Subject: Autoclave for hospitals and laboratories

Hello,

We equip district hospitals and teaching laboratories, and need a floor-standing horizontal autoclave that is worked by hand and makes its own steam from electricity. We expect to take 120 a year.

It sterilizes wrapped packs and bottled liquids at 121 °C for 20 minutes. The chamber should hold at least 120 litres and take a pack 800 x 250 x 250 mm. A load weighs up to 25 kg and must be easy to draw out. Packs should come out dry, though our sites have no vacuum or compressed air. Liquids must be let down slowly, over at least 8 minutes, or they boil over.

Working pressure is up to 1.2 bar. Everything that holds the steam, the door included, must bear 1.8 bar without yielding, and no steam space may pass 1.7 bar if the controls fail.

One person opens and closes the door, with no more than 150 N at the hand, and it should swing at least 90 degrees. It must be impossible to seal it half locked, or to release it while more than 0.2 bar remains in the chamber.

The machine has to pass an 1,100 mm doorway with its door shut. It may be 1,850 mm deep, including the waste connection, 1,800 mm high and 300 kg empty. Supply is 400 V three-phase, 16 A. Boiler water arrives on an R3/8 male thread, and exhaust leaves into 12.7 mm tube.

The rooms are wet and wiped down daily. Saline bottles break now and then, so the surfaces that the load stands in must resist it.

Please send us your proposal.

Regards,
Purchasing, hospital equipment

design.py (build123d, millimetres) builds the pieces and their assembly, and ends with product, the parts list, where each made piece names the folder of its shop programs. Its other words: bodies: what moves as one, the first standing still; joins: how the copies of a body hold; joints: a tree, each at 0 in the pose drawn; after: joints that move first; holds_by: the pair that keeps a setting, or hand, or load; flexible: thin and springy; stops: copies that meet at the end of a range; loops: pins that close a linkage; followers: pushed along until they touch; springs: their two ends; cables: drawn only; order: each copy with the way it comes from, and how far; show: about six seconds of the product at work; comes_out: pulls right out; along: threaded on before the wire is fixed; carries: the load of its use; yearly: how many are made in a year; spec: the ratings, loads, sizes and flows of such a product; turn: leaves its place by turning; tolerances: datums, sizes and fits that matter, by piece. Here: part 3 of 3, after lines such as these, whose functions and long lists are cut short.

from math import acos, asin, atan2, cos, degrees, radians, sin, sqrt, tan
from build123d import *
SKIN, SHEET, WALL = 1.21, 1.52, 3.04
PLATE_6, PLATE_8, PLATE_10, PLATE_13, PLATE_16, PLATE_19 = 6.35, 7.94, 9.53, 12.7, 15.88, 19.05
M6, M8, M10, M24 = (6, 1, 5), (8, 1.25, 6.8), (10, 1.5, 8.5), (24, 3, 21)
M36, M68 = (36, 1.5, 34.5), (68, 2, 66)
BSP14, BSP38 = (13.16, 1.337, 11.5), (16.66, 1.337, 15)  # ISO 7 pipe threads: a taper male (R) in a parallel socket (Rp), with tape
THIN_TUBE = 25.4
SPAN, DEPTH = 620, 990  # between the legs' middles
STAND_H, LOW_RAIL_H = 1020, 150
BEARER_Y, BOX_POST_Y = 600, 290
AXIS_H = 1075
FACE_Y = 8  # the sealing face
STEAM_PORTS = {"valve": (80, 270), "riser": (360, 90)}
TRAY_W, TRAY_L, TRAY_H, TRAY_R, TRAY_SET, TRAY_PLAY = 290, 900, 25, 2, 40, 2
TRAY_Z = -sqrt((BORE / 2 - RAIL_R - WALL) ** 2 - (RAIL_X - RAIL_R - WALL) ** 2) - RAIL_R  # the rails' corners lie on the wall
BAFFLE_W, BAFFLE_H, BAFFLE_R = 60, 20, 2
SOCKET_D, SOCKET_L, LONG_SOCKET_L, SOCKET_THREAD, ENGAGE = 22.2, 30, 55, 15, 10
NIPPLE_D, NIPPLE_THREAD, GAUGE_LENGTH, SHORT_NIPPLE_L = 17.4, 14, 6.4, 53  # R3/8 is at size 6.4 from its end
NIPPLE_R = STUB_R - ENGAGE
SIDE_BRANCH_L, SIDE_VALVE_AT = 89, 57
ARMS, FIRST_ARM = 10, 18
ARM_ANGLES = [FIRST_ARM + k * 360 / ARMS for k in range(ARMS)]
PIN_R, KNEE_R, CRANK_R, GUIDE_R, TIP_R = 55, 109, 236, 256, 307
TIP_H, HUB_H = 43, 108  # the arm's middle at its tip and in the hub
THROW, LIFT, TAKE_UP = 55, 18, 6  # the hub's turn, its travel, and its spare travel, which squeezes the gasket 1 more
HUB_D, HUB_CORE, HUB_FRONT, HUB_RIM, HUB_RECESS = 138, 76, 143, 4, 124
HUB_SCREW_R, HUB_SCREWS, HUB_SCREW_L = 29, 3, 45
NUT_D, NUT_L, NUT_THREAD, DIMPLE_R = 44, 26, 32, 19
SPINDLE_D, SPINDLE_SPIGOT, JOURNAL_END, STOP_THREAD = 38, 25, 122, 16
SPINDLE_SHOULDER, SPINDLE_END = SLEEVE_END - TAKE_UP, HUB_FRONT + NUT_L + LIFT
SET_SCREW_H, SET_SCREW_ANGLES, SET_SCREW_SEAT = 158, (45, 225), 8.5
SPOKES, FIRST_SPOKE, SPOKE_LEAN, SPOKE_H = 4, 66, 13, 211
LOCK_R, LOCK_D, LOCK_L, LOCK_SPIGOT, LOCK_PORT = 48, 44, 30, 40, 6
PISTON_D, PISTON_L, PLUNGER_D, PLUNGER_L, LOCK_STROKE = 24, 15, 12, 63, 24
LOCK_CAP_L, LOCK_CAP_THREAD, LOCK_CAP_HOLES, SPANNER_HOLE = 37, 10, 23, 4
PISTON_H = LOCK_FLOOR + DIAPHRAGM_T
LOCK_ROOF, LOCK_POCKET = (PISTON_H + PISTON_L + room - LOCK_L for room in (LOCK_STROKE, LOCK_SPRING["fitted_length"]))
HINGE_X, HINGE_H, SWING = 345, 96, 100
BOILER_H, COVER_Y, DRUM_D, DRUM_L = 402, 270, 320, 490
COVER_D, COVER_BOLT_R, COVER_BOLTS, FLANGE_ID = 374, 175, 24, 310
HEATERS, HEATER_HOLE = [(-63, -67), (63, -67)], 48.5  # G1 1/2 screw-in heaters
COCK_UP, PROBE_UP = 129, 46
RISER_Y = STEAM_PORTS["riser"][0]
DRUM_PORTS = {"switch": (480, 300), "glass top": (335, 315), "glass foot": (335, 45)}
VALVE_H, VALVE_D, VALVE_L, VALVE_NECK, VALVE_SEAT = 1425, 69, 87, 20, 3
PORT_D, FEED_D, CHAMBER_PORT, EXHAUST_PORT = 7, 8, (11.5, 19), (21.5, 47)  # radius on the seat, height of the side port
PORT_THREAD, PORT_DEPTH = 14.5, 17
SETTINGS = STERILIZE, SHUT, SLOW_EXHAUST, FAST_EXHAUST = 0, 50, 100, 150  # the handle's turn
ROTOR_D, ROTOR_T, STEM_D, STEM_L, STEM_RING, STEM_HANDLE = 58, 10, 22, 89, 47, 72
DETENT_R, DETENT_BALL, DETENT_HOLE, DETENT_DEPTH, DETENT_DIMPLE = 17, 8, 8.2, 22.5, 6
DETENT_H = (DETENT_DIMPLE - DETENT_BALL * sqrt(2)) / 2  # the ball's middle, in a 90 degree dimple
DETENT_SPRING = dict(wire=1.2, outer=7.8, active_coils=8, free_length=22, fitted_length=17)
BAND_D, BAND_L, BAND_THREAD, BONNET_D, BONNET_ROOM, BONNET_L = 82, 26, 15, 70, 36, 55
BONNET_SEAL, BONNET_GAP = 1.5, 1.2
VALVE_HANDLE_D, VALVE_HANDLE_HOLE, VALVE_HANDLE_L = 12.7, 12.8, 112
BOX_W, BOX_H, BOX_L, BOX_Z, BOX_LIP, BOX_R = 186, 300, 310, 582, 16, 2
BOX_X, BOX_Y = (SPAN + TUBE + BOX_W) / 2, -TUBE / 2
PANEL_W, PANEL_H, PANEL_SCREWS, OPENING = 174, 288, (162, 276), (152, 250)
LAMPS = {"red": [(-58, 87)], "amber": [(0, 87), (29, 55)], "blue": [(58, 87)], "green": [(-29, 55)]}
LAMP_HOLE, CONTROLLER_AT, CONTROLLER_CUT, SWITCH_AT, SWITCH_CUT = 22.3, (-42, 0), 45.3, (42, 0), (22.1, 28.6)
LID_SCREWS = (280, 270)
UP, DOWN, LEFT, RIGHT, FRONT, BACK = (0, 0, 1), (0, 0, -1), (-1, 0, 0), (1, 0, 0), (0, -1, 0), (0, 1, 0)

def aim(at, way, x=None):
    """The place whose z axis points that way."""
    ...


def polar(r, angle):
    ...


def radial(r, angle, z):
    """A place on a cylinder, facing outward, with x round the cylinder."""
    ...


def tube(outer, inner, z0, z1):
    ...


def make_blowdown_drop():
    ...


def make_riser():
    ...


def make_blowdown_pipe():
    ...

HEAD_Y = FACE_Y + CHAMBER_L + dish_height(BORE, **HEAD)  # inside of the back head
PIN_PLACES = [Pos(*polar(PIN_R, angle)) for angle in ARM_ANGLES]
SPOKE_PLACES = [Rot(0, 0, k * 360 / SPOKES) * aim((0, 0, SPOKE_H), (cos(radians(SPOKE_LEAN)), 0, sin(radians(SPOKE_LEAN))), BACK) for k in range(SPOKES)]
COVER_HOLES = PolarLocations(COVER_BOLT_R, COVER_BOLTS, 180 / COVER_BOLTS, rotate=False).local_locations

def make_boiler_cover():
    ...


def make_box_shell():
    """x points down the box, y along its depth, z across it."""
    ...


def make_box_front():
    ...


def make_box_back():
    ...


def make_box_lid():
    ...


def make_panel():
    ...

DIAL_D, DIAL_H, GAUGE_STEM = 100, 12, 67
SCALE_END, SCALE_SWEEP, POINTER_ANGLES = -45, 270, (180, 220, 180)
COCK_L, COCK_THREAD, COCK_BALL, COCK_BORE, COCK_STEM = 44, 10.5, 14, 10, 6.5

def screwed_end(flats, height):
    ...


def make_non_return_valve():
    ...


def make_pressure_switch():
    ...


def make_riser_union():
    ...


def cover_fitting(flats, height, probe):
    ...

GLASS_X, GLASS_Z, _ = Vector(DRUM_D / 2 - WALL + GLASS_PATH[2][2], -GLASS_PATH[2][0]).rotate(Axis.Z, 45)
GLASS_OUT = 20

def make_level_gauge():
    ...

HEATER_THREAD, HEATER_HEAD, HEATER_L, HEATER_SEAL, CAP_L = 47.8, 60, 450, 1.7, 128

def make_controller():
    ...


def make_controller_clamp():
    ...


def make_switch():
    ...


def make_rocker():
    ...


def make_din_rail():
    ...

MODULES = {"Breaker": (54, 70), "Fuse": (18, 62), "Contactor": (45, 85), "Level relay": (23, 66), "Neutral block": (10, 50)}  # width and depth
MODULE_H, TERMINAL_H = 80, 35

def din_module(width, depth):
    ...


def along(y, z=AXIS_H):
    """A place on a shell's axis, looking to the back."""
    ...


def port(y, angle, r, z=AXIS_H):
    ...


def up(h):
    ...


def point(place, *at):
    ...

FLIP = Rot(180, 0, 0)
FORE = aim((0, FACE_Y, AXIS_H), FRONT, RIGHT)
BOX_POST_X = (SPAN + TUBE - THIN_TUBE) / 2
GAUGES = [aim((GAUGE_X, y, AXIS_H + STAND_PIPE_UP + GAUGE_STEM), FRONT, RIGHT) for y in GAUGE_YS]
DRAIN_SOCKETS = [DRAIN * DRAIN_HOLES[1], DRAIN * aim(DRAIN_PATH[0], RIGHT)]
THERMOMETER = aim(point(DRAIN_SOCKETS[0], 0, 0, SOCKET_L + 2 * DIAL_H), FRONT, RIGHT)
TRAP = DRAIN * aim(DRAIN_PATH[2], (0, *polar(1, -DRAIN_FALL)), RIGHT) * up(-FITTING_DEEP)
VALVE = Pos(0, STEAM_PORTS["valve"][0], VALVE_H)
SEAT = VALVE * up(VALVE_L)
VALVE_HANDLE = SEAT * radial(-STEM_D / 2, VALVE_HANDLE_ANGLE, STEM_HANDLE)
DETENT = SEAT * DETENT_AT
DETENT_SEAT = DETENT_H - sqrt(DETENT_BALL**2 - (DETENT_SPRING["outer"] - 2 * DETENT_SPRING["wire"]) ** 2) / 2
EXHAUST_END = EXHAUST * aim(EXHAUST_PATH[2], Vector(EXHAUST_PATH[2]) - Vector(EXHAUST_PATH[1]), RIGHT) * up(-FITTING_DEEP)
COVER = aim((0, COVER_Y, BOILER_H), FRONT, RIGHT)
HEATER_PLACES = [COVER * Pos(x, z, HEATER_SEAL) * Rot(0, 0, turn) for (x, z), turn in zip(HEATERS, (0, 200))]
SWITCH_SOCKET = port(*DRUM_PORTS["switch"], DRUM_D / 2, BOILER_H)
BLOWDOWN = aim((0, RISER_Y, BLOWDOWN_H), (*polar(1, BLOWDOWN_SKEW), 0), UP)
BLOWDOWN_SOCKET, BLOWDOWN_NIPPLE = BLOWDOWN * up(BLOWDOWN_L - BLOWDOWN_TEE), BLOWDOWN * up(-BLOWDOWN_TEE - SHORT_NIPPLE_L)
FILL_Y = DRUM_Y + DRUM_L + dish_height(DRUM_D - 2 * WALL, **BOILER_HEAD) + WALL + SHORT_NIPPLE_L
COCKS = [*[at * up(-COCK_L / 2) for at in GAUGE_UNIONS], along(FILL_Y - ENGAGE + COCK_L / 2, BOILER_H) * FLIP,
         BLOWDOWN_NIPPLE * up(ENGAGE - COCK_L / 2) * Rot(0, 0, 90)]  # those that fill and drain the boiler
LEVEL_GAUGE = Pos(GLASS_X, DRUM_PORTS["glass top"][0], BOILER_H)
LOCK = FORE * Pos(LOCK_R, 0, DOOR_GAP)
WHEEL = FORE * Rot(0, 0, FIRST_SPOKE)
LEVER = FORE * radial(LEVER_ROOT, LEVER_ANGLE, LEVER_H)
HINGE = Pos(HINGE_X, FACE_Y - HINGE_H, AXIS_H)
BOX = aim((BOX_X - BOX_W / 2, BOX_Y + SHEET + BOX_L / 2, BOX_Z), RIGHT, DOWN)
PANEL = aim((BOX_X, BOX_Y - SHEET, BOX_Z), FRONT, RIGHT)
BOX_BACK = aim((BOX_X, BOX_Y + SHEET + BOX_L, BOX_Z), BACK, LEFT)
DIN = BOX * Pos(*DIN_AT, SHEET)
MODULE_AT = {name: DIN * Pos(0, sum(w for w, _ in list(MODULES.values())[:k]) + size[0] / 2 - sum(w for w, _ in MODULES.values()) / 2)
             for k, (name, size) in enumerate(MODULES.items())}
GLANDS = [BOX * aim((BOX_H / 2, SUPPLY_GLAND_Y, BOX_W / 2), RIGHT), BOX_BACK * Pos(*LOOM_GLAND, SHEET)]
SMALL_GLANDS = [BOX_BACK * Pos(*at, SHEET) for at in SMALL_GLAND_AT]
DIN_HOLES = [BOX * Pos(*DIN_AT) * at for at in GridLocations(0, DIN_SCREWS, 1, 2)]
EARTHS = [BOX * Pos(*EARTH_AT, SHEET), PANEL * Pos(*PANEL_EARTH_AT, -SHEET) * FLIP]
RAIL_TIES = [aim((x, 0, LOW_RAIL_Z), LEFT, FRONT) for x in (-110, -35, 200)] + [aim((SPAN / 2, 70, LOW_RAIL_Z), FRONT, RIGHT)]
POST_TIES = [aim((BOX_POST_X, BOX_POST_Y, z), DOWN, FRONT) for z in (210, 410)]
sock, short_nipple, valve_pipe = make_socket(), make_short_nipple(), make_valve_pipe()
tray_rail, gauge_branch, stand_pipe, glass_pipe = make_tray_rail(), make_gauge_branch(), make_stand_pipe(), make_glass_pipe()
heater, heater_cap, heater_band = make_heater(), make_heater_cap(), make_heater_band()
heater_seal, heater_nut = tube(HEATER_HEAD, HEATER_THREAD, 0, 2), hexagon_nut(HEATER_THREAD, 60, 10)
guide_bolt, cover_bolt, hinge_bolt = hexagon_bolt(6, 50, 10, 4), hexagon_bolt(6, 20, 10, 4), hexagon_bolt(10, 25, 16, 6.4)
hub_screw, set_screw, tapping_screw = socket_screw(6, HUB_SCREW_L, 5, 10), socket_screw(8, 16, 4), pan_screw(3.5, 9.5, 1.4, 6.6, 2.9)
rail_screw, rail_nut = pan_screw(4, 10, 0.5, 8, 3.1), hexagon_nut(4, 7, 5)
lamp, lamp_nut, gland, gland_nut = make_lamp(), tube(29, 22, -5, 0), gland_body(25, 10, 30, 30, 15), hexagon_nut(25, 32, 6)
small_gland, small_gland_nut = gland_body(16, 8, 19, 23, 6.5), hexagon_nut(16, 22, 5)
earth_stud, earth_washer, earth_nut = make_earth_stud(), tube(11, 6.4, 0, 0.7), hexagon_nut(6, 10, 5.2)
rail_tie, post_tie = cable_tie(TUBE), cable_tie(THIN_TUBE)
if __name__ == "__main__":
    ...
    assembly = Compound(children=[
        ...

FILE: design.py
        COVER * up(-PLATE_13) * make_boiler_cover(),  # Boiler cover-1
        *[COVER * at * cover_bolt for at in COVER_HOLES],  # Cover bolt
        *[at * heater for at in HEATER_PLACES],  # Heater
        *[at * heater_cap for at in HEATER_PLACES],  # Heater cap
        *[COVER * Pos(x, z, HEATER_SEAL) * heater_band for x, z in HEATERS],  # Heater band
        *[COVER * Pos(x, z) * heater_seal for x, z in HEATERS],  # Heater seal

        *[COVER * Pos(x, z, -PLATE_13) * FLIP * heater_nut for x, z in HEATERS],  # Heater nut
        COVER * Pos(0, COCK_UP) * cover_fitting(22, 26, 0),  # Try cock-1
        COVER * Pos(0, PROBE_UP) * cover_fitting(15, 12, 70),  # Level probe-1
        port(RISER_Y, 270, DRUM_D / 2, BOILER_H) * make_riser_union(),  # Riser union-1
        port(*STEAM_PORTS["riser"], NIPPLE_R) * make_riser(),  # Riser-1
        *[at * short_nipple for at in (along(FILL_Y, BOILER_H) * FLIP, BLOWDOWN_NIPPLE)],  # Short nipple
        along(FILL_Y - ENGAGE + COCK_L, BOILER_H) * make_non_return_valve(),  # Non-return valve-1
        port(RISER_Y, 90, DRUM_D / 2 - WALL, BOILER_H) * make_blowdown_drop(),  # Blowdown drop-1
        BLOWDOWN * make_blowdown_pipe(),  # Blowdown pipe-1
        BLOWDOWN_SOCKET * up(SOCKET_L) * screwed_end(19, 8),  # Blowdown plug-1
        SWITCH_SOCKET * up(SOCKET_L) * make_pressure_switch(),  # Pressure switch-1
        *[port(*DRUM_PORTS[end], DRUM_D / 2 - WALL, BOILER_H) * Rot(0, 0, turn) * glass_pipe for end, turn in (("glass top", 0), ("glass foot", 180))],  # Glass pipe
        LEVEL_GAUGE * make_level_gauge(),  # Level gauge-1
        LEVEL_GAUGE * Pos(GLASS_OUT, 0) * tube(13, 8, 20 - GLASS_Z, GLASS_Z - 20),  # Level glass-1

        BOX * make_box_shell(),  # Box shell-1
        PANEL * up(-2 * SHEET) * make_box_front(),  # Box front-1
        BOX_BACK * make_box_back(),  # Box back-1
        BOX * up(BOX_W) * make_box_lid(),  # Box lid-1
        PANEL * up(-SHEET) * make_panel(),  # Panel-1
        *[PANEL * at * tapping_screw for at in GridLocations(*PANEL_SCREWS, 2, 2)],  # Box screw
        *[BOX * up(BOX_W + SHEET) * at * tapping_screw for at in GridLocations(*LID_SCREWS, 2, 2)],  # Box screw
        *[at * FLIP * rail_screw for at in DIN_HOLES],  # Rail screw
        *[at * up(SHEET + 1) * rail_nut for at in DIN_HOLES],  # Rail nut
        *[PANEL * Pos(*at) * lamp for at in LAMPS["red"]],  # Red lamp
        *[PANEL * Pos(*at) * lamp for at in LAMPS["amber"]],  # Amber lamp
        *[PANEL * Pos(*at) * lamp for at in LAMPS["blue"]],  # Blue lamp
        *[PANEL * Pos(*at) * lamp for at in LAMPS["green"]],  # Green lamp
        *[PANEL * Pos(*at, -SHEET) * lamp_nut for places in LAMPS.values() for at in places],  # Lamp nut
        PANEL * Pos(*CONTROLLER_AT) * make_controller(),  # Controller-1
        PANEL * Pos(*CONTROLLER_AT) * make_controller_clamp(),  # Controller clamp-1
        PANEL * Pos(*SWITCH_AT) * make_switch(),  # Main switch-1
        PANEL * Pos(*SWITCH_AT) * make_rocker(),  # Main switch rocker-1
        DIN * make_din_rail(),  # DIN rail-1
        MODULE_AT["Breaker"] * din_module(*MODULES["Breaker"]),  # Breaker-1
        MODULE_AT["Fuse"] * din_module(*MODULES["Fuse"]),  # Fuse-1
        MODULE_AT["Contactor"] * din_module(*MODULES["Contactor"]),  # Contactor-1
        MODULE_AT["Level relay"] * din_module(*MODULES["Level relay"]),  # Level relay-1
        MODULE_AT["Neutral block"] * din_module(*MODULES["Neutral block"]),  # Neutral block-1
        *[at * earth_stud for at in EARTHS],  # Earth stud
        *[at * up(2.3) * earth_washer for at in EARTHS],  # Earth washer
        *[at * up(3) * earth_nut for at in EARTHS],  # Earth nut
        *[at * gland for at in GLANDS],  # Cable gland
        *[at * up(-SHEET) * FLIP * gland_nut for at in GLANDS],  # Cable gland nut
        *[at * small_gland for at in SMALL_GLANDS],  # Small gland
        *[at * up(-SHEET) * FLIP * small_gland_nut for at in SMALL_GLANDS],  # Small gland nut
        *[at * rail_tie for at in RAIL_TIES],  # Rail cable tie
        *[at * post_tie for at in POST_TIES],  # Post cable tie
    ])


# ---------------------------------------------------------------- product
def copies(name, *numbers):
    return [f"{name}-{n}" for n in numbers]


def every(name, count):
    return copies(name, *range(1, count + 1))


def ball_valve(n):
    return [f"Ball valve-{n}", f"Ball valve lever-{n}", f"Ball valve grip-{n}"]


def thread(size, male, start, end):
    """A thread between two points, or between two heights on the z axis."""
    start, end = ([0, 0, at] if isinstance(at, (int, float)) else list(at) for at in (start, end))
    return {"male": male, "d": size[0], "pitch": size[1], "from": start, "to": end}


def made(names, material="stainless steel 304", finish="polished stainless steel", *threads):
    return {name: {"folder": name.lower().replace(" ", "_"), "material": material, "finish": finish, **({"threads": list(threads)} if threads else {})}
            for name in names.split(", ")}


def threaded(names, *threads):
    return made(names, SS, BRIGHT, *threads)


def bought(what, material, finish, grams, *threads):
    return {"bought": what, "material": material, "finish": finish, "grams": grams, **({"threads": list(threads)} if threads else {})}


def standard(what):
    return {"bought": what, "material": SS, "finish": BRIGHT}


def joined(how, first, *others):
    return [[first, other, how] for other in others]


def paired(how, firsts, seconds):
    return [[first, second, how] for first, second in zip(firsts, seconds)]


def put(names, way=None, travel=60, **more):
    return {"put": [names] if isinstance(names, str) else names, **({"from": list(way), "travel": travel} if way else {}), **more}


def group(name, way, travel, *steps, **more):
    return [{"group": name, "steps": list(steps)}, put("@" + name, way, travel, **more)]


def axis(place):
    return list(Vector(point(place, 0, 0, 1)) - place.position)


SS, SS316, BRIGHT = "stainless steel 304", "stainless steel 316", "polished stainless steel"
TAIL = thread(BSP38, True, 0, -ENGAGE)
GAUGE = "steam pressure gauge 100, span 4 bar, R1/4 below, stainless case"  # -1 to 3 bar on the chamber, 0 to 4 on the jacket
DIAL_THERMOMETER = "bimetal dial thermometer 100, 0 to 150 C, R3/8 at the back"
COCK = "stainless ball valve Rp3/8, female, lever, DN 10, for steam"
HEATER = "screw-in immersion heater 400 V 4500 W, G1 1/2, 450 long, with thermal cut-out and terminal cap"
LEVEL = "guarded boiler gauge glass, borosilicate, with shut-off cocks and 1/2 inch compression ends"
CONTROLLER = "1/16 DIN temperature controller with timer, 230 V, Pt100 input, relay output 3 A and two event relays"
SWITCH = "snap-in mains rocker switch, red, 2-pole, 16 A, 230 V"
GLAND = "nylon strain relief gland with lock nut, M25 x 1.5"
SMALL_GLAND = "nylon strain relief gland with lock nut, M16 x 1.5"
ARM_NAMES, ARM_WAYS = every("Arm", ARMS), [Vector(axis(FORE * radial(0, angle, 0))) for angle in ARM_ANGLES]
TRUNNIONS, ARM_PIVOTS = every("Trunnion", ARMS), [way.cross(Vector(FRONT)) for way in ARM_WAYS]
LAMP_NAMES = ["Red lamp-1", "Amber lamp-1", "Amber lamp-2", "Blue lamp-1", "Green lamp-1"]
MODULE_NAMES = [f"{name}-1" for name in MODULES]
DIALS = list(zip([*GAUGES, THERMOMETER], POINTER_ANGLES, [*every("Gauge pointer", 2), "Thermometer pointer-1"]))
TURNS = 360 * LIFT / M24[1]
LOCKED, UNLOCKED = {"door": 0, "wheel": 0, "hub.turn": 0}, {"wheel": TURNS, "hub.turn": THROW}


def cable(d, finish, *points):
    """Through points; an axis among them also sets the cable's direction there."""
    path = [at.position if isinstance(at, Axis) else Vector(*at) for at in points]
    ways = [at.direction if isinstance(at, Axis) else (path[min(k + 1, len(path) - 1)] - path[max(k - 1, 0)]).normalized() for k, at in enumerate(points)]
    return {"d": d, "finish": finish, "through": [["frame", list(at), list(way)] for at, way in zip(path, ways)]}


def laid(d, *corners):
    """A cable's run, with each corner rounded to a radius that the cable bears."""
    path, radius = [Vector(*at) for at in corners], CABLE_BEND * d
    run = [Axis(path[0], path[1] - path[0])]
    for before, corner, after in zip(path, path[1:], path[2:]):
        back, on = (before - corner).normalized(), (after - corner).normalized()
        half = radians(back.get_angle(on) / 2)
        arc = [(back * radius / tan(half), -back), ((back + on).normalized() * (radius / sin(half) - radius), on - back), (on * radius / tan(half), on)]
        run += [Axis(corner + step, way) for step, way in arc if (corner + step - run[-1].position).length > d / 4]
    return [*run, Axis(path[-1], path[-1] - path[-2])]


def core(d, colour, start, *rest):
    """A wire from one terminal, by any runs, to another."""
    return cable(d, f"{colour} plastic", *start, *[at for run in rest[:-1] for at in run], *reversed(rest[-1]))


def terminal(module, end, y=0):
    """A screw terminal on a module's top (-1) or bottom (1)."""
    return [point(MODULE_AT[module], end * (MODULE_H / 2 + out), y, z) for out, z in ((0, TERMINAL_H), (15, TERMINAL_H + 5), (18, 100))]


def rear(at, x, y, depth):
    """A terminal behind the panel."""
    return [point(PANEL * Pos(*at), x, y, -z) for z in (depth, depth + 15)]


def heater_terminal(place, k):
    """Three phases round the earth terminal, which is number 3."""
    at, top = (polar(15, 120 * k), 40) if k < 3 else ((0, 0), 36)
    return [point(place, *at, top), point(place, *at, 60), *[point(place, r, 0, CAP_L - 32 - 2 * k) for r in (20, 45)]]


LOOM_D, SENSOR_D, PRESSURE_D, CABLE_BEND = 14, 5, 6, 3.5  # sheathed cables, and their bends' radius in diameters
POLE, ON_RAIL = 15, LOW_RAIL_H + LOOM_D / 2
LOOM_X, LOOM_LOOP = BOX_POST_X - (THIN_TUBE + LOOM_D) / 2, 2 * CABLE_BEND * LOOM_D + 1
LOOM_START = GLANDS[1] * up(-25)
LOOP_Y, LOOP_H, TURN_X = BOX_POST_Y + LOOM_LOOP, 542, -165  # the loom turns back in open loops, at the box and the front rail
LOOM = laid(LOOM_D, point(LOOM_START), (LOOM_START.position.X, LOOP_Y, LOOM_START.position.Z), (LOOM_X, LOOP_Y, LOOP_H), (LOOM_X, BOX_POST_Y, LOOP_H),
            (LOOM_X, BOX_POST_Y, ON_RAIL), (LOOM_X, 220, ON_RAIL), (SPAN / 2 + 2, 40, ON_RAIL), (235, 0, ON_RAIL),
            (TURN_X, 0, ON_RAIL), (TURN_X, LOOM_LOOP, ON_RAIL), (-5, LOOM_LOOP, 50), (5, 60, 205))
TO_HEATERS = [(20, 80, 240), (0, 130, 280)]
SUPPLY = [point(GLANDS[0], 0, 0, z) for z in (-15, -35)]
STUD, PANEL_STUD = ([point(place, *at) for at in ((3, 0, 1.5), (20, 0, 4), (30, 0, 25))] for place in EARTHS)
NEUTRAL, PHASES = terminal("Neutral block", 1), tuple(enumerate(("brown", "black", "grey")))
SWITCH_IN, SWITCH_OUT = rear(SWITCH_AT, 5.5, 5, 26), rear(SWITCH_AT, 5.5, -5, 26)
CONTROLLER_PINS = [rear(CONTROLLER_AT, x, y, 84) for x in (-15, 15) for y in (-16, -8, 0, 8, 16)]
COIL = [terminal("Contactor", end, 20) for end in (-1, 1)]
PRESSURE_PINS = [[point(SWITCH_SOCKET, x, 0, SOCKET_L + 58)] for x in (-1.5, 1.5)]
SENSOR_PINS = [[point(DRAIN_SOCKETS[1], x, 0, SOCKET_L + 22)] for x in (-0.7, 0.7)]
SENSOR_RUN = laid(SENSOR_D, *[point(SMALL_GLANDS[0], 0, 0, z) for z in (-20, 45)], (345, 345, 560), (LOOM_X - 8, 315, 590), (230, 220, 580), (150, 130, 610),
                  *[point(DRAIN_SOCKETS[1], 0, 0, SOCKET_L + z) for z in (70, 32)])
PRESSURE_RUN = laid(PRESSURE_D, *[point(SMALL_GLANDS[1], 0, 0, z) for z in (-20, 60)], (360, 450, 520), (220, 480, 660),
                    *[point(SWITCH_SOCKET, 0, 0, SOCKET_L + z) for z in (110, 68)])
LAMP_FEEDS = [SWITCH_OUT, COIL[0], CONTROLLER_PINS[6], terminal("Level relay", -1, 8), CONTROLLER_PINS[7]]  # mains, heating, timing, low water, done

CABLES = [
    cable(LOOM_D, "black rubber", point(GLANDS[1]), *LOOM[1:]),  # a sleeve round the heaters' and the probe's cores, drawn solid
    cable(SENSOR_D, "yellow rubber", point(SMALL_GLANDS[0]), *SENSOR_RUN[1:], point(DRAIN_SOCKETS[1], 0, 0, SOCKET_L + 22)),
    cable(PRESSURE_D, "black rubber", point(SMALL_GLANDS[1]), *PRESSURE_RUN[1:], point(SWITCH_SOCKET, 0, 0, SOCKET_L + 58)),
    cable(LOOM_D, "black rubber", *[point(GLANDS[0], 0, 0, z) for z in (-15, 40)], (BOX_X + 40, 75, 320), (BOX_X + 170, 100, 110), (BOX_X + 300, 170, 7), (BOX_X + 400, 500, 7)),
    core(3.2, "green", SUPPLY, STUD), core(2, "green", PANEL_STUD, STUD), core(3.2, "blue", SUPPLY, terminal("Neutral block", -1)),
    # power: breaker, contactor, heaters
    *[core(3.2, colour, SUPPLY, terminal("Breaker", -1, (k - 1) * POLE)) for k, colour in PHASES],
    *[core(3.2, colour, terminal("Breaker", 1, (k - 1) * POLE), terminal("Contactor", -1, 11 * (k - 1))) for k, colour in PHASES],
    *[core(3.2, colour, terminal("Contactor", 1, 11 * (k - 1)), LOOM, [(x + 4 * k + 12 * n, y, z) for x, y, z in TO_HEATERS], heater_terminal(place, k))
      for n, place in enumerate(HEATER_PLACES) for k, colour in enumerate(("grey", "pink", "light grey"))],
    *[core(3.2, "green", STUD, LOOM, [(x - 4 - 4 * n, y, z) for x, y, z in TO_HEATERS], heater_terminal(place, 3)) for n, place in enumerate(HEATER_PLACES)],
    # control: fuse, main switch, level relay, pressure switch and controller in series with the coil
    core(2, "brown", terminal("Breaker", 1, -POLE), terminal("Fuse", -1)), core(2, "brown", terminal("Fuse", 1), SWITCH_IN),
    core(2, "brown", SWITCH_OUT, terminal("Level relay", -1, -8)), core(2, "brown", SWITCH_OUT, CONTROLLER_PINS[0]),
    core(2, "brown", SWITCH_OUT, CONTROLLER_PINS[8]),  # the event relays' common
    core(2, "black", terminal("Level relay", 1, -8), PRESSURE_RUN, PRESSURE_PINS[0]),
    core(2, "black", CONTROLLER_PINS[1], PRESSURE_RUN, PRESSURE_PINS[1]),
    core(2, "brown", CONTROLLER_PINS[2], COIL[0]),
    *[core(2, "blue", end, NEUTRAL) for end in (COIL[1], CONTROLLER_PINS[3], terminal("Level relay", 1, 8))],
    core(1.5, "grey", terminal("Level relay", 1), LOOM, TO_HEATERS, [point(COVER, 0, 0, 20)], [point(COVER, 0, PROBE_UP, z) for z in (12, 22)]),
    core(2, "green", terminal("Level relay", -1), STUD),  # the probe's current returns through the drum
    *[core(1.5, "yellow", pin, SENSOR_RUN, end) for pin, end in zip(CONTROLLER_PINS[4:], SENSOR_PINS)],
    *[core(2, colour, rear(at, x, 0, 33), end) for at, feed in zip([at for places in LAMPS.values() for at in places], LAMP_FEEDS)
      for colour, x, end in (("brown", -6, feed), ("blue", 6, NEUTRAL))],
]
TEST_BAR = 1.8

product = {
    "name": "Horizontal steam autoclave with a radial-arm door",
    "yearly": 120,
    "pieces": {
        **made("Leg, Foot, Leg cap, Side rail, End rail, Bearer, Boiler post, Box post"),
        **made("Chamber, Back head, Front ring, Tray rail, Tray, Baffle, Chamber stub", SS316),
        **made("Jacket, Jacket ring, Casing, Rear ring, Rear cover, Rim, Door, Hub, Hub plate, Guide, Lever stop, Pull handle"),
        **made("Arm", "stainless steel 2205"),  # duplex, for its strength when hot
        **made("Wheel boss, Stop washer, Locating pin, Lock wheel, Lock plunger, Valve handle"),
        **made("Lock spring, Valve spring, Detent spring", "stainless spring steel 301"),
        **made("Hinge post, Hinge pad, Hinge leaf, Clamp plate, Hinge ear, Hinge lug, Knuckle, Hinge pin"),
        **made("Fork, Drain pipe, Tail pipe, Inlet pipe, Exhaust pipe, Blowdown pipe, Glass pipe"),
        **made("Drum, Boiler head, Boiler flange, Boiler cover, Box shell, Box front, Box back, Box lid"),
        **made("Panel", SS, "#dcecd8 paint"), **made("Casing hoop"),
        **threaded("Socket", thread(BSP38, False, SOCKET_L, SOCKET_L - SOCKET_THREAD)),
        **threaded("Long socket", thread(BSP38, False, LONG_SOCKET_L, LONG_SOCKET_L - SOCKET_THREAD)),
        **made("Jacket stub, Steam stub, Gauge branch, Fork stem, Drain drop, Blowdown drop, Riser, Valve pipe"),
        **threaded("Short nipple", thread(BSP38, True, 0, NIPPLE_THREAD)),
        **threaded("Side branch", thread(BSP38, True, SIDE_BRANCH_L, SIDE_BRANCH_L - NIPPLE_THREAD)),
        **made("Stand pipe"),
        **threaded("Spindle", thread(M24, True, JOURNAL_END + 2 * M24[1], SPINDLE_END)),
        **made("Wheel nut", "phosphor bronze", "bronze", thread(M24, False, HUB_FRONT + NUT_L - NUT_THREAD, HUB_FRONT + NUT_L)),
        **made("Spoke, Throw lever"), **made("Trunnion", "phosphor bronze", "bronze"),
        **threaded("Lock body", thread(M36, False, LOCK_L, LOCK_L - LOCK_CAP_THREAD)),
        **made("Lock cap", "phosphor bronze", "bronze", thread(M36, True, -LOCK_CAP_THREAD, -2.5)),
        **threaded("Valve body", thread(M68, True, VALVE_L, VALVE_L - BAND_THREAD)),
        **threaded("Valve bonnet", thread(M68, False, -BAND_THREAD, -4.15)),
        **made("Valve rotor", "phosphor bronze", "bronze", thread(M6, False, STEM_L, STEM_HANDLE + VALVE_HANDLE_HOLE / 2)),
        "Lagging": bought("half of a rigid mineral wool pipe section, 457 x 60 x 900", "mineral wool", "yellow felt", 4330),
        "Lagging strap": {**bought("stainless insulation banding, 12 x 0.5", SS, BRIGHT, 86), "flexible": True},
        "Rear lagging": bought("glass wool blanket, 52 thick, cut to size", "glass wool felt", "yellow felt", 560),
        "Wave washer": {**bought("wave spring washer for bearing 6004, 41.6 x 35 x 0.5, 75 N", "stainless spring steel 301", "bright steel", 1.6), "flexible": True},
        "Circlip": bought("shaft circlip DIN 471 35 x 1.5, groove 33 x 1.6", "stainless spring steel 301", "bright steel", 4),
        "Hub pin": bought("hardened dowel pin ISO 8734 6 x 45, stainless C1", "stainless steel 420", BRIGHT, 10),
        "Throw peg": standard("ISO2338 8x20"), "Index pin": standard("ISO2338 6x16"), "Detent ball": {**standard("BALL 8"), "material": "stainless steel 420"},
        "Hinge bush": bought("flanged sintered bush 16 x 22 x 16, flange 28 x 3", "sintered bronze", "bronze", 24),
        "Hub screw": standard("ISO4762 M6x45"), "Guide bolt": standard("ISO4017 M6x50"),
        # these three go in with thread lock, which the joins leave out
        "Stop bolt": standard("ISO4017 M10x20"), "Set screw": standard("ISO4026 M8x16"), "Handle screw": standard("ISO4026 M6x10"),
        "Hinge bolt": standard("ISO4017 M10x25"), "Hinge clip": standard("DIN6799 12"), "Cover bolt": standard("ISO4017 M6x20"),
        "Box screw": standard("TAPPING 3.5x9.5"), "Rail screw": standard("ISO7045 M4x10"), "Rail nut": standard("ISO10511 M4"),
        "Earth nut": standard("ISO4032 M6"),
        "Knob": bought("ball knob DIN 319 C40, M10, black", "phenolic plastic", "polished black plastic", 44, thread(M10, False, 0, 18)),
        "Door gasket": {"bought": "ORING 425x10", "material": "silicone", "finish": "dark red rubber"},
        "Cover gasket": {"bought": "ORING 320x4", "material": "rubber EPDM"},
        "Stem O-ring": {"bought": "ORING 18x2.5", "material": "rubber EPDM"},
        "Bonnet seal": bought("flat sealing washer 60 x 65, 1.5 thick", "rubber EPDM", "black rubber", 1),
        "Lock diaphragm": bought("rolling diaphragm with bead, EPDM on fabric, bore 28, piston 24, stroke 24", "rubber EPDM", "black rubber", 2),
        "Gauge": bought(GAUGE, SS, BRIGHT, 380, thread(BSP14, True, (0, -GAUGE_STEM, 0), (0, -GAUGE_STEM - 11, 0))),
        "Gauge dial": bought(GAUGE, "aluminium", "white paint", 10), "Gauge pointer": bought(GAUGE, "aluminium", "black paint", 1),
        "Thermometer": bought(DIAL_THERMOMETER, SS, BRIGHT, 260, thread(BSP38, True, -2 * DIAL_H, -2 * DIAL_H - ENGAGE)),
        "Thermometer dial": bought(DIAL_THERMOMETER, "aluminium", "white paint", 10),
        "Thermometer pointer": bought(DIAL_THERMOMETER, "aluminium", "black paint", 1),
        "Ball valve": bought(COCK, SS316, BRIGHT, 65, *[thread(BSP38, False, end * COCK_L / 2, end * (COCK_L / 2 - COCK_THREAD)) for end in (-1, 1)]),
        "Ball valve lever": bought(COCK, SS316, BRIGHT, 20), "Ball valve grip": bought(COCK, "silicone", "#1c46a8 plastic", 12),
        "Safety valve": bought("spring safety valve R3/8 with lifting ring, set to 1.5 bar", "brass", "chrome", 110, TAIL),
        "Vacuum breaker": bought("vacuum breaker Rp3/8, female, for steam", SS316, BRIGHT, 45, thread(BSP38, False, -ENGAGE, 0)),
        "Non-return valve": bought("spring non-return valve R3/8 to Rp3/8, stainless, for boiler feed", SS316, BRIGHT, 90, TAIL),
        "Fork plug": bought("taper screw plug DIN906 R3/8, stainless", SS, BRIGHT, 14, TAIL),
        "Blowdown plug": bought("hexagon plug R3/8, stainless", SS, BRIGHT, 35, TAIL),
        "Steam trap": bought("thermostatic steam trap with strainer and check valve, 5/8 inch compression ends", "brass", "brass", 210),
        "Temperature sensor": bought("Pt100 screw-in temperature sensor R3/8", SS316, BRIGHT, 45, TAIL),
        "Long union": bought("long compression fitting, 1/2 inch tube to R3/8", SS316, BRIGHT, 140, TAIL),
        "Union": bought("compression fitting, 1/2 inch tube to R3/8", SS316, BRIGHT, 60, TAIL),
        "Waste coupling": bought("straight compression coupling for 1/2 inch tube", SS316, BRIGHT, 65),
        "Riser union": bought("cone-seat pipe union DN 20 with weld ends", SS316, BRIGHT, 240),
        "Heater": bought(HEATER, SS316, BRIGHT, 1300, thread((HEATER_THREAD, 2.309), True, 0, -24)),
        "Heater cap": bought(HEATER, "PBT-GF30 V0", "#f0481c plastic", 90), "Heater band": bought("stainless worm-drive hose clip, 50 to 70", SS, BRIGHT, 25),
        "Heater seal": bought("flat sealing washer G1 1/2, 2 thick", "silicone", "dark red rubber", 3),
        "Heater nut": bought("back nut G1 1/2, stainless", SS, BRIGHT, 100, thread((HEATER_THREAD, 2.309), False, 0, 10)),
        "Try cock": bought("brass try cock R1/4", "brass", "brass", 45, thread(BSP14, True, 0, -PLATE_10)),
        "Level probe": bought("insulated level electrode R1/4", SS316, "black plastic", 25, thread(BSP14, True, 0, -PLATE_10)),
        "Pressure switch": bought("steam pressure switch R3/8, opens at 1.2 bar, 230 V 6 A, with terminal cover", SS316, "black plastic", 150, TAIL),
        "Level gauge": bought(LEVEL, SS316, BRIGHT, 600), "Level glass": bought(LEVEL, "borosilicate glass", "clear", 45),
        **{f"{colour.title()} lamp": bought(f"signal lamp 22 mm, LED, 230 V AC, {colour}, screw terminals", "PC", f"{shade} plastic", 17, thread((22, 1.5), True, 0, -27))
           for colour, shade in zip(LAMPS, ("#d02434", "#f0b030", "#2060c8", "#18a060"))},
        "Lamp nut": bought("fixing nut M22 x 1.5", "PA6", "black plastic", 2, thread((22, 1.5), False, 0, -5)),
        "Controller": bought(CONTROLLER, "ABS V0", "black plastic", 117), "Controller clamp": bought("panel mounting clip for a 1/16 DIN instrument", "ABS V0", "grey plastic", 4),
        "Main switch": bought(SWITCH, "PA6 V0", "black plastic", 11), "Main switch rocker": bought(SWITCH, "PC V0", "red plastic", 4),
        "DIN rail": bought("stainless top-hat rail EN 60715 35 x 7.5, 182 long", SS, BRIGHT, 60),
        "Breaker": bought("circuit breaker, 3-pole, C16, 400 V, for DIN rail", "PA6 V0", "light grey plastic", 330),
        "Fuse": bought("fuse holder for DIN rail with 2 A fuse", "PA6 V0", "light grey plastic", 60),
        "Contactor": bought("contactor, 3-pole, 25 A, coil 230 V, for DIN rail", "PA6 V0", "dark grey plastic", 370),
        "Level relay": bought("conductive level relay 230 V, for DIN rail", "PA6 V0", "light grey plastic", 110),
        "Neutral block": bought("neutral terminal block for DIN rail, 32 A", "PA6 V0", "blue plastic", 25),
        "Earth stud": bought("weld stud M6 x 16, ISO 13918 PT, stainless", SS, BRIGHT, 4, thread(M6, True, 0.8, 16)),
        "Earth washer": bought("toothed lock washer DIN 6798 A, M6, stainless", SS, BRIGHT, 0.3),
        "Cable gland": bought(GLAND, "PA6", "black plastic", 20, thread((25, 1.5), True, 0, -10)),
        "Cable gland nut": bought(GLAND, "PA6", "black plastic", 3, thread((25, 1.5), False, 0, 6)),
        "Small gland": bought(SMALL_GLAND, "PA6", "black plastic", 7, thread((16, 1.5), True, 0, -8)),
        "Small gland nut": bought(SMALL_GLAND, "PA6", "black plastic", 1, thread((16, 1.5), False, 0, 5)),
        "Rail cable tie": bought("white nylon cable tie, 250 long", "PA6", "white plastic", 2),
        "Post cable tie": bought("white nylon cable tie, 200 long", "PA6", "white plastic", 2),
    },
    "bodies": {
        "frame": ["Leg-1"],
        "door": ["Door-1", "Spindle-1", "Locating pin-1", "Lever stop-1", "Pull handle-1", "Stop washer-1", "Stop bolt-1", "Lock body-1", "Lock spring-1",
                 "Lock diaphragm-1", "Lock cap-1", "Hinge post-1", "Hinge pad-1", "Hinge leaf-1", "Clamp plate-1", "Hinge pin-1", "Hinge clip-1",
                 *every("Hinge ear", 2), *every("Hinge bolt", 4), *every("Guide", ARMS), *every("Guide bolt", 2 * ARMS)],
        "hub": ["Hub-1", "Hub plate-1", "Throw peg-1", "Throw lever-1", "Knob-5", *every("Hub pin", ARMS), *every("Hub screw", HUB_SCREWS)],
        "wheel": ["Wheel nut-1", "Wave washer-1", "Lock wheel-1", "Circlip-1", "Wheel boss-1", *every("Set screw", 2), *every("Spoke", SPOKES), *every("Knob", SPOKES)],
        **{name.lower(): [name] for name in ARM_NAMES + TRUNNIONS},
        "plunger": ["Lock plunger-1"],
        "rotor": ["Valve rotor-1", "Stem O-ring-1", "Valve handle-1", "Handle screw-1", "Knob-6"],
        "ball": ["Detent ball-1"],
        **{f"cock {n}": ball_valve(n)[1:] for n in range(1, len(COCKS) + 1)},
        **{f"hand {n}": [name] for n, (_, _, name) in enumerate(DIALS, 1)},
        "rocker": ["Main switch rocker-1"],
        "tray": ["Tray-1"],
    },
    "joins": [  # all welds are TIG, but for the earth studs; each crimp is a compression fitting's nut and ferrule
        *paired("weld", every("Leg", 4), every("Foot", 4)), *paired("weld", every("Leg", 4), every("Leg cap", 4)),
        *paired("weld", every("Side rail", 4) * 2, copies("Leg", 1, 2, 1, 2, 3, 4, 3, 4)),
        *paired("weld", copies("End rail", 1, 1, 2, 2), every("Leg", 4)),
        *joined("weld", "Bearer-1", "Side rail-1", "Side rail-2", *every("Boiler post", 2)),
        *joined("weld", "Box post-1", "Side rail-2", "Side rail-4"),
        *joined("weld", "Chamber-1", "Back head-1", "Front ring-1", "Jacket ring-1", *every("Tray rail", 2), *every("Chamber stub", 3)),
        *joined("weld", "Back head-1", "Long socket-1", "Baffle-1"),
        *joined("weld", "Jacket-1", "Front ring-1", "Jacket ring-1", *every("Chamber stub", 3), *every("Steam stub", 2), *every("Jacket stub", 2)),
        *paired("weld", every("Chamber stub", 3), ["Gauge branch-1", "Side branch-1", "Drain drop-1"]),
        *paired("weld", every("Jacket stub", 2), ["Gauge branch-2", "Fork stem-1"]), *paired("weld", every("Steam stub", 2), ["Valve pipe-1", "Riser-1"]),
        *[[strap, half, "tie"] for strap in every("Lagging strap", 2) for half in every("Lagging", 2)],
        *joined("weld", "Front ring-1", "Rim-1", "Casing hoop-1", "Leg-1", "Leg-2"),
        ["Casing hoop-1", "Casing-1", "weld"],  # TIG spots through the lap, from outside, polished flush
        *joined("weld", "Rear ring-1", "Casing-1", "Rear cover-1", "Leg-3", "Leg-4"),
        *joined("weld", "Rim-1", *every("Hinge lug", 2)), *joined("weld", "Knuckle-1", *every("Hinge lug", 2)),
        *joined("press", "Knuckle-1", *every("Hinge bush", 2)), ["Door gasket-1", "Front ring-1", "snap"],  # past the dovetail's lips
        *joined("weld", "Door-1", "Spindle-1", "Locating pin-1", "Lock body-1", "Hinge post-1", "Lever stop-1", "Pull handle-1"),
        ["Hinge post-1", "Hinge pad-1", "weld"], *joined("weld", "Hinge leaf-1", *every("Hinge ear", 2)),
        ["Hub-1", "Throw lever-1", "weld"], ["Hub plate-1", "Throw peg-1", "press"], *joined("press", "Hub-1", *every("Hub pin", ARMS)),
        *joined("weld", "Wheel boss-1", *every("Spoke", SPOKES)), ["Circlip-1", "Wheel nut-1", "snap"],
        *paired("weld", every("Gauge branch", 2), every("Stand pipe", 2)), ["Side branch-1", "Socket-1", "weld"],
        *paired("crimp", every("Stand pipe", 2), copies("Union", 2, 3)),
        *joined("weld", "Fork-1", "Fork stem-1", "Socket-2", "Socket-3"),
        *joined("weld", "Drain pipe-1", "Drain drop-1", "Socket-4", "Socket-5"), *joined("crimp", "Steam trap-1", "Drain pipe-1", "Tail pipe-1"),
        *joined("weld", "Valve pipe-2", "Valve pipe-1", "Valve body-1"), ["Valve body-1", "Index pin-1", "press"],
        *joined("crimp", "Inlet pipe-1", "Long union-1", "Union-1"), *joined("crimp", "Exhaust pipe-1", "Long union-2", "Waste coupling-1"),
        *joined("weld", "Drum-1", "Boiler head-1", "Boiler flange-1", "Riser union-1", "Blowdown drop-1", "Socket-6", *every("Glass pipe", 2), *every("Boiler post", 2)),
        ["Boiler head-1", "Short nipple-1", "weld"], *joined("weld", "Blowdown pipe-1", "Blowdown drop-1", "Short nipple-2", "Socket-7"),
        *joined("weld", "Boiler cover-1", *every("Heater nut", 2)),  # so a heater is changed from outside
        ["Riser union-1", "Riser-1", "weld"], *joined("crimp", "Level gauge-1", *every("Glass pipe", 2)),
        *joined("weld", "Box shell-1", "Box front-1", "Box back-1", "Leg-2", "Box post-1", "Earth stud-1"), ["Panel-1", "Earth stud-2", "weld"],
        *paired("glue", every("Gauge", 2), every("Gauge dial", 2)),  # the dials come fixed in their gauges
        *paired("press", every("Ball valve grip", 4), every("Ball valve lever", 4)), *paired("press", every("Heater cap", 2), every("Heater", 2)),
        *paired("clamp", every("Heater band", 2), every("Heater cap", 2)),
        ["Main switch-1", "Panel-1", "snap"], *joined("snap", "DIN rail-1", *MODULE_NAMES), ["Controller clamp-1", "Controller-1", "clamp"],
        *paired("tie", every("Rail cable tie", 4), ["End rail-1"] * 3 + ["Side rail-2"]), *joined("tie", "Box post-1", *every("Post cable tie", 2)),
    ],

    "joints": [
        # the door is taken as rigid on its hinge; as the wheel is slackened the leaf gives and the gasket lifts it a little
        {"name": "door", "type": "hinge", "on": "frame", "moves": "door", "at": point(HINGE), "axis": UP, "range": [0, SWING], "after": UNLOCKED},
        {"name": "wheel", "type": "screw", "on": "door", "moves": "wheel", "at": point(FORE, 0, 0, SET_SCREW_H), "axis": FRONT, "pitch": M24[1], "range": [0, TURNS]},
        {"name": "hub", "type": "turn-slide", "on": "door", "moves": "hub", "at": point(FORE, 0, 0, HUB_H), "axis": FRONT,
         "range": {"slide": [0, LIFT], "turn": [0, THROW]}, "after": {"wheel": TURNS}, "holds_by": ["Hub plate-1", "Wave washer-1"]},
        *[{"name": name.lower(), "type": "hinge", "on": "hub", "moves": name.lower(), "at": point(FORE * at, 0, 0, HUB_H), "axis": FRONT}
          for name, at in zip(TRUNNIONS, PIN_PLACES)],
        *[{"name": name.lower(), "type": "hinge", "on": on.lower(), "moves": name.lower(), "at": point(FORE * at, 0, 0, HUB_H), "axis": list(pivot)}
          for name, on, at, pivot in zip(ARM_NAMES, TRUNNIONS, PIN_PLACES, ARM_PIVOTS)],
        {"name": "lock", "type": "slide", "on": "door", "moves": "plunger", "at": point(LOCK, 0, 0, LOCK_L + LOCK_POCKET), "axis": FRONT,
         "range": [0, LOCK_STROKE], "holds_by": "load"},  # steam drives it out, its spring back
        {"name": "valve", "type": "hinge", "on": "frame", "moves": "rotor", "at": point(SEAT, 0, 0, STEM_RING), "axis": UP, "range": [STERILIZE, FAST_EXHAUST],
         "holds_by": ["Valve rotor-1", "Detent ball-1"]},
        {"name": "detent", "type": "slide", "on": "frame", "moves": "ball", "at": point(DETENT, 0, 0, DETENT_H), "axis": DOWN, "range": [0, DETENT_BALL / 2 + DETENT_H]},
        *[{"name": f"cock {n}", "type": "hinge", "on": "frame", "moves": f"cock {n}", "at": point(at), "axis": axis(at * aim((0, 0, 0), FRONT)), "range": [0, 90],
           "holds_by": [f"Ball valve lever-{n}", f"Ball valve-{n}"]} for n, at in enumerate(COCKS, 1)],
        *[{"name": f"hand {n}", "type": "hinge", "on": "frame", "moves": f"hand {n}", "at": point(at, 0, 0, DIAL_H + 1.5), "axis": BACK,
           "range": [angle - SCALE_END - SCALE_SWEEP, angle - SCALE_END], "holds_by": "load"} for n, (at, angle, _) in enumerate(DIALS, 1)],
        {"name": "switch", "type": "hinge", "on": "frame", "moves": "rocker", "at": point(PANEL, *SWITCH_AT, 1), "axis": RIGHT, "range": [0, 16]},
        {"name": "tray", "type": "slide", "on": "frame", "moves": "tray", "at": [0, FACE_Y + TRAY_L / 2, AXIS_H + TRAY_Z], "axis": FRONT, "range": [0, TRAY_SET + TRAY_L],
         "after": {**UNLOCKED, "door": SWING}, "comes_out": True},
    ],
    "loops": [
        # each arm slides, skews and rocks in its guide's waist
        *[{"type": "slot", "between": [name.lower(), "door"], "at": point(FORE, *polar(GUIDE_R, angle), TIP_H), "axis": FRONT, "along": list(way)}
          for name, angle, way in zip(ARM_NAMES, ARM_ANGLES, ARM_WAYS)],
        {"between": ["hub", "wheel"], "at": point(FORE, 0, 0, HUB_H), "axis": FRONT},  # the hub turns on the nut, between its head and the wave washer
    ],
    "stops": [
        {"joint": "door", "at": SWING, "between": ["Hinge leaf-1", "Hinge lug-1"]},
        {"joint": "wheel", "at": 0, "between": ["Arm-1", "Rim-1"]},  # from here on it squeezes the gasket further
        {"joint": "wheel", "at": TURNS, "between": ["Wheel nut-1", "Stop washer-1"]},
        {"joint": "hub.turn", "at": 0, "between": ["Throw lever-1", "Lever stop-1"]},
        {"joint": "hub.turn", "at": THROW, "between": ["Throw peg-1", "Locating pin-1"]},
        {"joint": "lock", "at": 0, "between": ["Lock plunger-1", "Lock diaphragm-1"]},
        {"joint": "lock", "at": LOCK_STROKE, "between": ["Lock plunger-1", "Lock cap-1"]},
        *[{"joint": "valve", "at": end, "between": ["Valve rotor-1", "Index pin-1"]} for end in (STERILIZE, FAST_EXHAUST)],
        {"joint": "tray", "at": 0, "between": ["Tray-1", "Tray rail-1"]},
    ],
    "followers": [{"joint": "detent", "between": ["Detent ball-1", "Valve rotor-1"], "toward": -1}],
    "springs": [
        {"copy": "Detent spring-1", "from": ["frame", point(DETENT, 0, 0, DETENT_SEAT - DETENT_SPRING["fitted_length"])], "to": ["ball", point(DETENT, 0, 0, DETENT_SEAT)]},
        {"copy": "Lock spring-1", "from": ["plunger", point(LOCK, 0, 0, PISTON_H + PISTON_L)], "to": ["door", point(LOCK, 0, 0, LOCK_L + LOCK_POCKET)]},
        {"copy": "Valve spring-1", "from": ["rotor", point(SEAT, 0, 0, ROTOR_T)], "to": ["frame", point(SEAT, 0, 0, BONNET_GAP + BONNET_ROOM)]},
    ],
    "cables": CABLES,
    "tolerances": {"together": [["Hub", "Hub plate"]]},
    "carries": [{"on": ["Tray-1"], "newtons": 300}],
    "spec": {
        "volts": 400, "watts": 9000, "hot": {"Heater-1": 150, "Heater-2": 150, "Level gauge-1": 122},
        "loads": [*[{"in": vessel, "bar": TEST_BAR} for vessel in ("Chamber-1", "Jacket-1", "Drum-1")], {"joint": "wheel", "newtons": 150}],
        "flows": [
            {"of": "steam", "bar": 1.2, "in": [0, RISER_Y, BOILER_H + DRUM_D / 2], "out": [0, HEAD_Y + WALL, AXIS_H], "open": {"valve": STERILIZE}, "shut": {"valve": SHUT}, "bore": 6},
            {"of": "steam", "bar": 1.2, "in": [0, HEAD_Y - BAFFLE_H / 2, AXIS_H],
             "out": point(VALVE, 0, VALVE_D / 2 - PORT_THREAD, EXHAUST_PORT[1]), "open": {"valve": FAST_EXHAUST}, "shut": {"valve": SHUT}, "bore": 6},
        ],
    },
    "order": [
        # stand
        put(every("Leg", 4)), put(every("Foot", 4), DOWN), put(every("Leg cap", 4), UP),
        put(copies("Side rail", 1, 3), LEFT), put(copies("Side rail", 2, 4), RIGHT), put(every("End rail", 2), UP, 1000),
        put("Bearer-1", DOWN, 160), put(every("Boiler post", 2), UP), put("Box post-1", RIGHT),
        # boiler
        *group("boiler", UP, 900,
               put("Drum-1"), put("Boiler head-1", BACK), put("Boiler flange-1", FRONT), put("Short nipple-1", BACK), put("Riser union-1", UP),
               put("Blowdown drop-1", DOWN), put("Socket-6", axis(SWITCH_SOCKET)), put("Glass pipe-1", (1, 0, 1)), put("Glass pipe-2", (1, 0, -1))),
        *group("blowdown", DOWN, 30, put("Blowdown pipe-1"), put("Socket-7", axis(BLOWDOWN)), put("Short nipple-2", axis(BLOWDOWN * FLIP))),
        # vessel
        *group("vessel", UP, 600,
               put("Chamber-1"), *group("head", BACK, 60, put("Back head-1"), put("Long socket-1", BACK), put("Baffle-1", FRONT, 100)),
               *group("front", FRONT, 60, put("Front ring-1"), put("Casing hoop-1", BACK)),
               put(every("Tray rail", 2), FRONT, 1000), put("Jacket-1", BACK, 1200), put("Jacket ring-1", BACK, 250),
               put(["Chamber stub-1", "Chamber stub-2", "Jacket stub-1"], LEFT), put(["Chamber stub-3", "Steam stub-2"], DOWN), put(["Jacket stub-2", "Steam stub-1"], UP),
               put("Rim-1", FRONT), *group("hinge", RIGHT, 60, put("Knuckle-1"), put("Hinge lug-1", UP), put("Hinge lug-2", DOWN)),
               put("Lagging-1", RIGHT, 320), put("Lagging-2", LEFT, 320), put(every("Lagging strap", 2), in_place="tied"),
               put("Casing-1", BACK, 1200), put("Rear ring-1", BACK, 200),
               put("Rear lagging-1", BACK, 160), put("Rear cover-1", BACK, 200), put("Riser-1", DOWN)),
        # piping
        *[step for n in (1, 2) for step in group(f"gauge pipe {n}", LEFT, 80, put(f"Gauge branch-{n}"), put(f"Stand pipe-{n}", LEFT))],
        *group("side branch", LEFT, 80, put("Side branch-1"), put("Socket-1", UP)),
        *group("fork", UP, 150, put("Fork-1"), put("Fork stem-1", DOWN), put(["Socket-2", "Socket-3"], UP)),
        put("Drain drop-1", DOWN, 80), *group("drain", DOWN, 30, put("Drain pipe-1"), put("Socket-4", FRONT), put("Socket-5", RIGHT)),
        put("Valve pipe-1", UP), *group("valve body", UP, 120, put("Valve body-1"), put("Valve pipe-2", DOWN)),
        put(["Index pin-1", "Detent spring-1"], UP, 40), put("Detent ball-1", UP, 20),
        *group("rotor", UP, 30, put("Valve rotor-1"), put("Stem O-ring-1", UP)),
        put(["Valve spring-1", "Bonnet seal-1"], UP, 100), put("Valve bonnet-1", UP, 110),
        put("Valve handle-1", axis(VALVE_HANDLE)), put("Handle screw-1", UP), put("Knob-6", axis(VALVE_HANDLE)),
        put("Long union-1", BACK), put("Long union-2", BACK), put("Union-1", BACK), put("Inlet pipe-1", BACK), put("Exhaust pipe-1", BACK),
        put("Waste coupling-1", axis(EXHAUST_END)), put("Steam trap-1", axis(TRAP)), put("Tail pipe-1", axis(TRAP)),
        put([*every("Safety valve", 2), "Fork plug-1"], UP), put("Vacuum breaker-1", LEFT), put("Temperature sensor-1", RIGHT),
        put(["Thermometer-1", "Thermometer dial-1", "Thermometer pointer-1"], FRONT),
        *[put([f"Gauge-{n}", f"Gauge dial-{n}", f"Gauge pointer-{n}"], UP) for n in (1, 2)],
        *[step for n in (1, 2) for step in group(f"gauge valve {n}", DOWN, 60, put(ball_valve(n)), put(f"Union-{n + 1}", UP))],
        put(ball_valve(3), BACK), put("Non-return valve-1", BACK),
        put(ball_valve(4), axis(BLOWDOWN * FLIP), 30), put("Blowdown plug-1", axis(BLOWDOWN), 30),
        put("Pressure switch-1", axis(SWITCH_SOCKET), 30), put(["Level gauge-1", "Level glass-1"], RIGHT, 30),
        put("Cover gasket-1", FRONT),
        *group("cover", FRONT, 100, put("Boiler cover-1"), put(every("Heater nut", 2), BACK)),
        put(every("Cover bolt", COVER_BOLTS), FRONT, 40), put(every("Heater seal", 2), FRONT), put(every("Heater", 2), FRONT, 480),
        put(["Try cock-1", "Level probe-1"], FRONT, 90),
        *[step for n in (1, 2) for step in group(f"cap {n}", FRONT, 80, put(f"Heater cap-{n}"), put(f"Heater band-{n}", BACK, 80))],
        # the door is built on the bench and goes into its rim with the arms drawn in; it is locked, and then the hinge is bolted to it
        put("Tray-1", FRONT, 1050), put("Door gasket-1", FRONT, 100), put("Hinge bush-1", UP), put("Hinge bush-2", DOWN, 30),
        *group("door", FRONT, 200, put("Door-1"), put("Spindle-1", FRONT), put(["Lock body-1", "Locating pin-1"], FRONT),
               *group("hinge post", FRONT, 60, put("Hinge post-1"), put("Hinge pad-1", FRONT)), put("Lever stop-1", FRONT),
               *[put(f"Lock {name}-1", FRONT, 80) for name in ("diaphragm", "plunger", "spring", "cap")],
               *group("spider", FRONT, 200, put("Hub-1"), put("Throw lever-1", axis(LEVER)), put(every("Hub pin", ARMS), BACK),
                      *[step for n, pivot in enumerate(ARM_PIVOTS, 1) for step in group(f"arm {n}", BACK, 50, put(f"Arm-{n}"), put(f"Trunnion-{n}", pivot, 20))],
                      *group("hub plate", BACK, 100, put("Hub plate-1"), put("Throw peg-1", BACK)), put(every("Hub screw", HUB_SCREWS), FRONT),
                      put("Wheel nut-1", FRONT, 90), *[put(name, BACK, 80) for name in ("Wave washer-1", "Lock wheel-1", "Circlip-1")],
                      *[put(f"Guide-{n}", way, 70) for n, way in enumerate(ARM_WAYS, 1)]),
               put(every("Guide bolt", 2 * ARMS), FRONT), put("Pull handle-1", FRONT), put("Stop washer-1", FRONT), put("Stop bolt-1", FRONT)),
        *group("wheel", FRONT, 80, put("Wheel boss-1"), *[put(f"Spoke-{n}", axis(WHEEL * at)) for n, at in enumerate(SPOKE_PLACES, 1)],
               *[put(f"Knob-{n}", axis(WHEEL * at)) for n, at in enumerate(SPOKE_PLACES, 1)]),
        *[put(f"Set screw-{n}", axis(WHEEL * radial(0, angle, 0)), 30) for n, angle in enumerate(SET_SCREW_ANGLES, 1)], put("Knob-5", axis(LEVER)),
        *group("leaf", RIGHT, 280, put("Hinge leaf-1"), put(every("Hinge ear", 2), BACK)),
        put("Hinge pin-1", UP, 180), put("Hinge clip-1", LEFT, 30), put("Clamp plate-1", FRONT, 40), put(every("Hinge bolt", 4), FRONT, 40),
        # controls
        *group("box", RIGHT, 60, put("Box shell-1"), put("Earth stud-1", RIGHT, 200), put("Box front-1", FRONT), put("Box back-1", BACK)),
        put("Cable gland-1", DOWN), put("Cable gland-2", BACK), put("Cable gland nut-1", UP, 20), put("Cable gland nut-2", FRONT, 20),
        put(every("Small gland", 2), BACK), put(every("Small gland nut", 2), FRONT, 20),
        put("DIN rail-1", RIGHT, 200), put(every("Rail screw", 2), LEFT, 20), put(every("Rail nut", 2), RIGHT, 200),
        *[put(name, RIGHT, 200) for name in MODULE_NAMES], put("Earth washer-1", RIGHT, 200), put("Earth nut-1", RIGHT, 200),
        *group("panel", FRONT, 120, put("Panel-1"), *[put(f"Earth {name}-2", BACK) for name in ("stud", "washer", "nut")],
               put(LAMP_NAMES, FRONT), put(every("Lamp nut", 5), BACK), put("Controller-1", FRONT, 100),
               put("Controller clamp-1", BACK, 100), put(["Main switch-1", "Main switch rocker-1"], FRONT)),
        put(every("Box screw", 4), FRONT, 20), put("Box lid-1", RIGHT), put(copies("Box screw", 5, 6, 7, 8), RIGHT, 20),
        put([*every("Rail cable tie", 4), *every("Post cable tie", 2)], in_place="tied"),
    ],
    "show": [
        {"move": {**LOCKED, "switch": 16}, "seconds": 0.2},
        {"light": True, "seconds": 0.3},
        {"move": {**LOCKED, "hand 1": 100, "hand 2": 76, "hand 3": 173, "lock": LOCK_STROKE}, "seconds": 0.8},
        {"move": {**LOCKED, "valve": FAST_EXHAUST, "hand 1": 0, "hand 3": 120, "lock": 0}, "seconds": 0.7},
        {"move": {**LOCKED, "wheel": TURNS}, "seconds": 1.4},
        {"move": {**UNLOCKED, "door": 0}, "seconds": 0.8},
        {"move": {**UNLOCKED, "door": SWING}, "seconds": 1.3},
        {"move": {**UNLOCKED, "door": SWING, "tray": 400}, "seconds": 0.8},
    ],
}
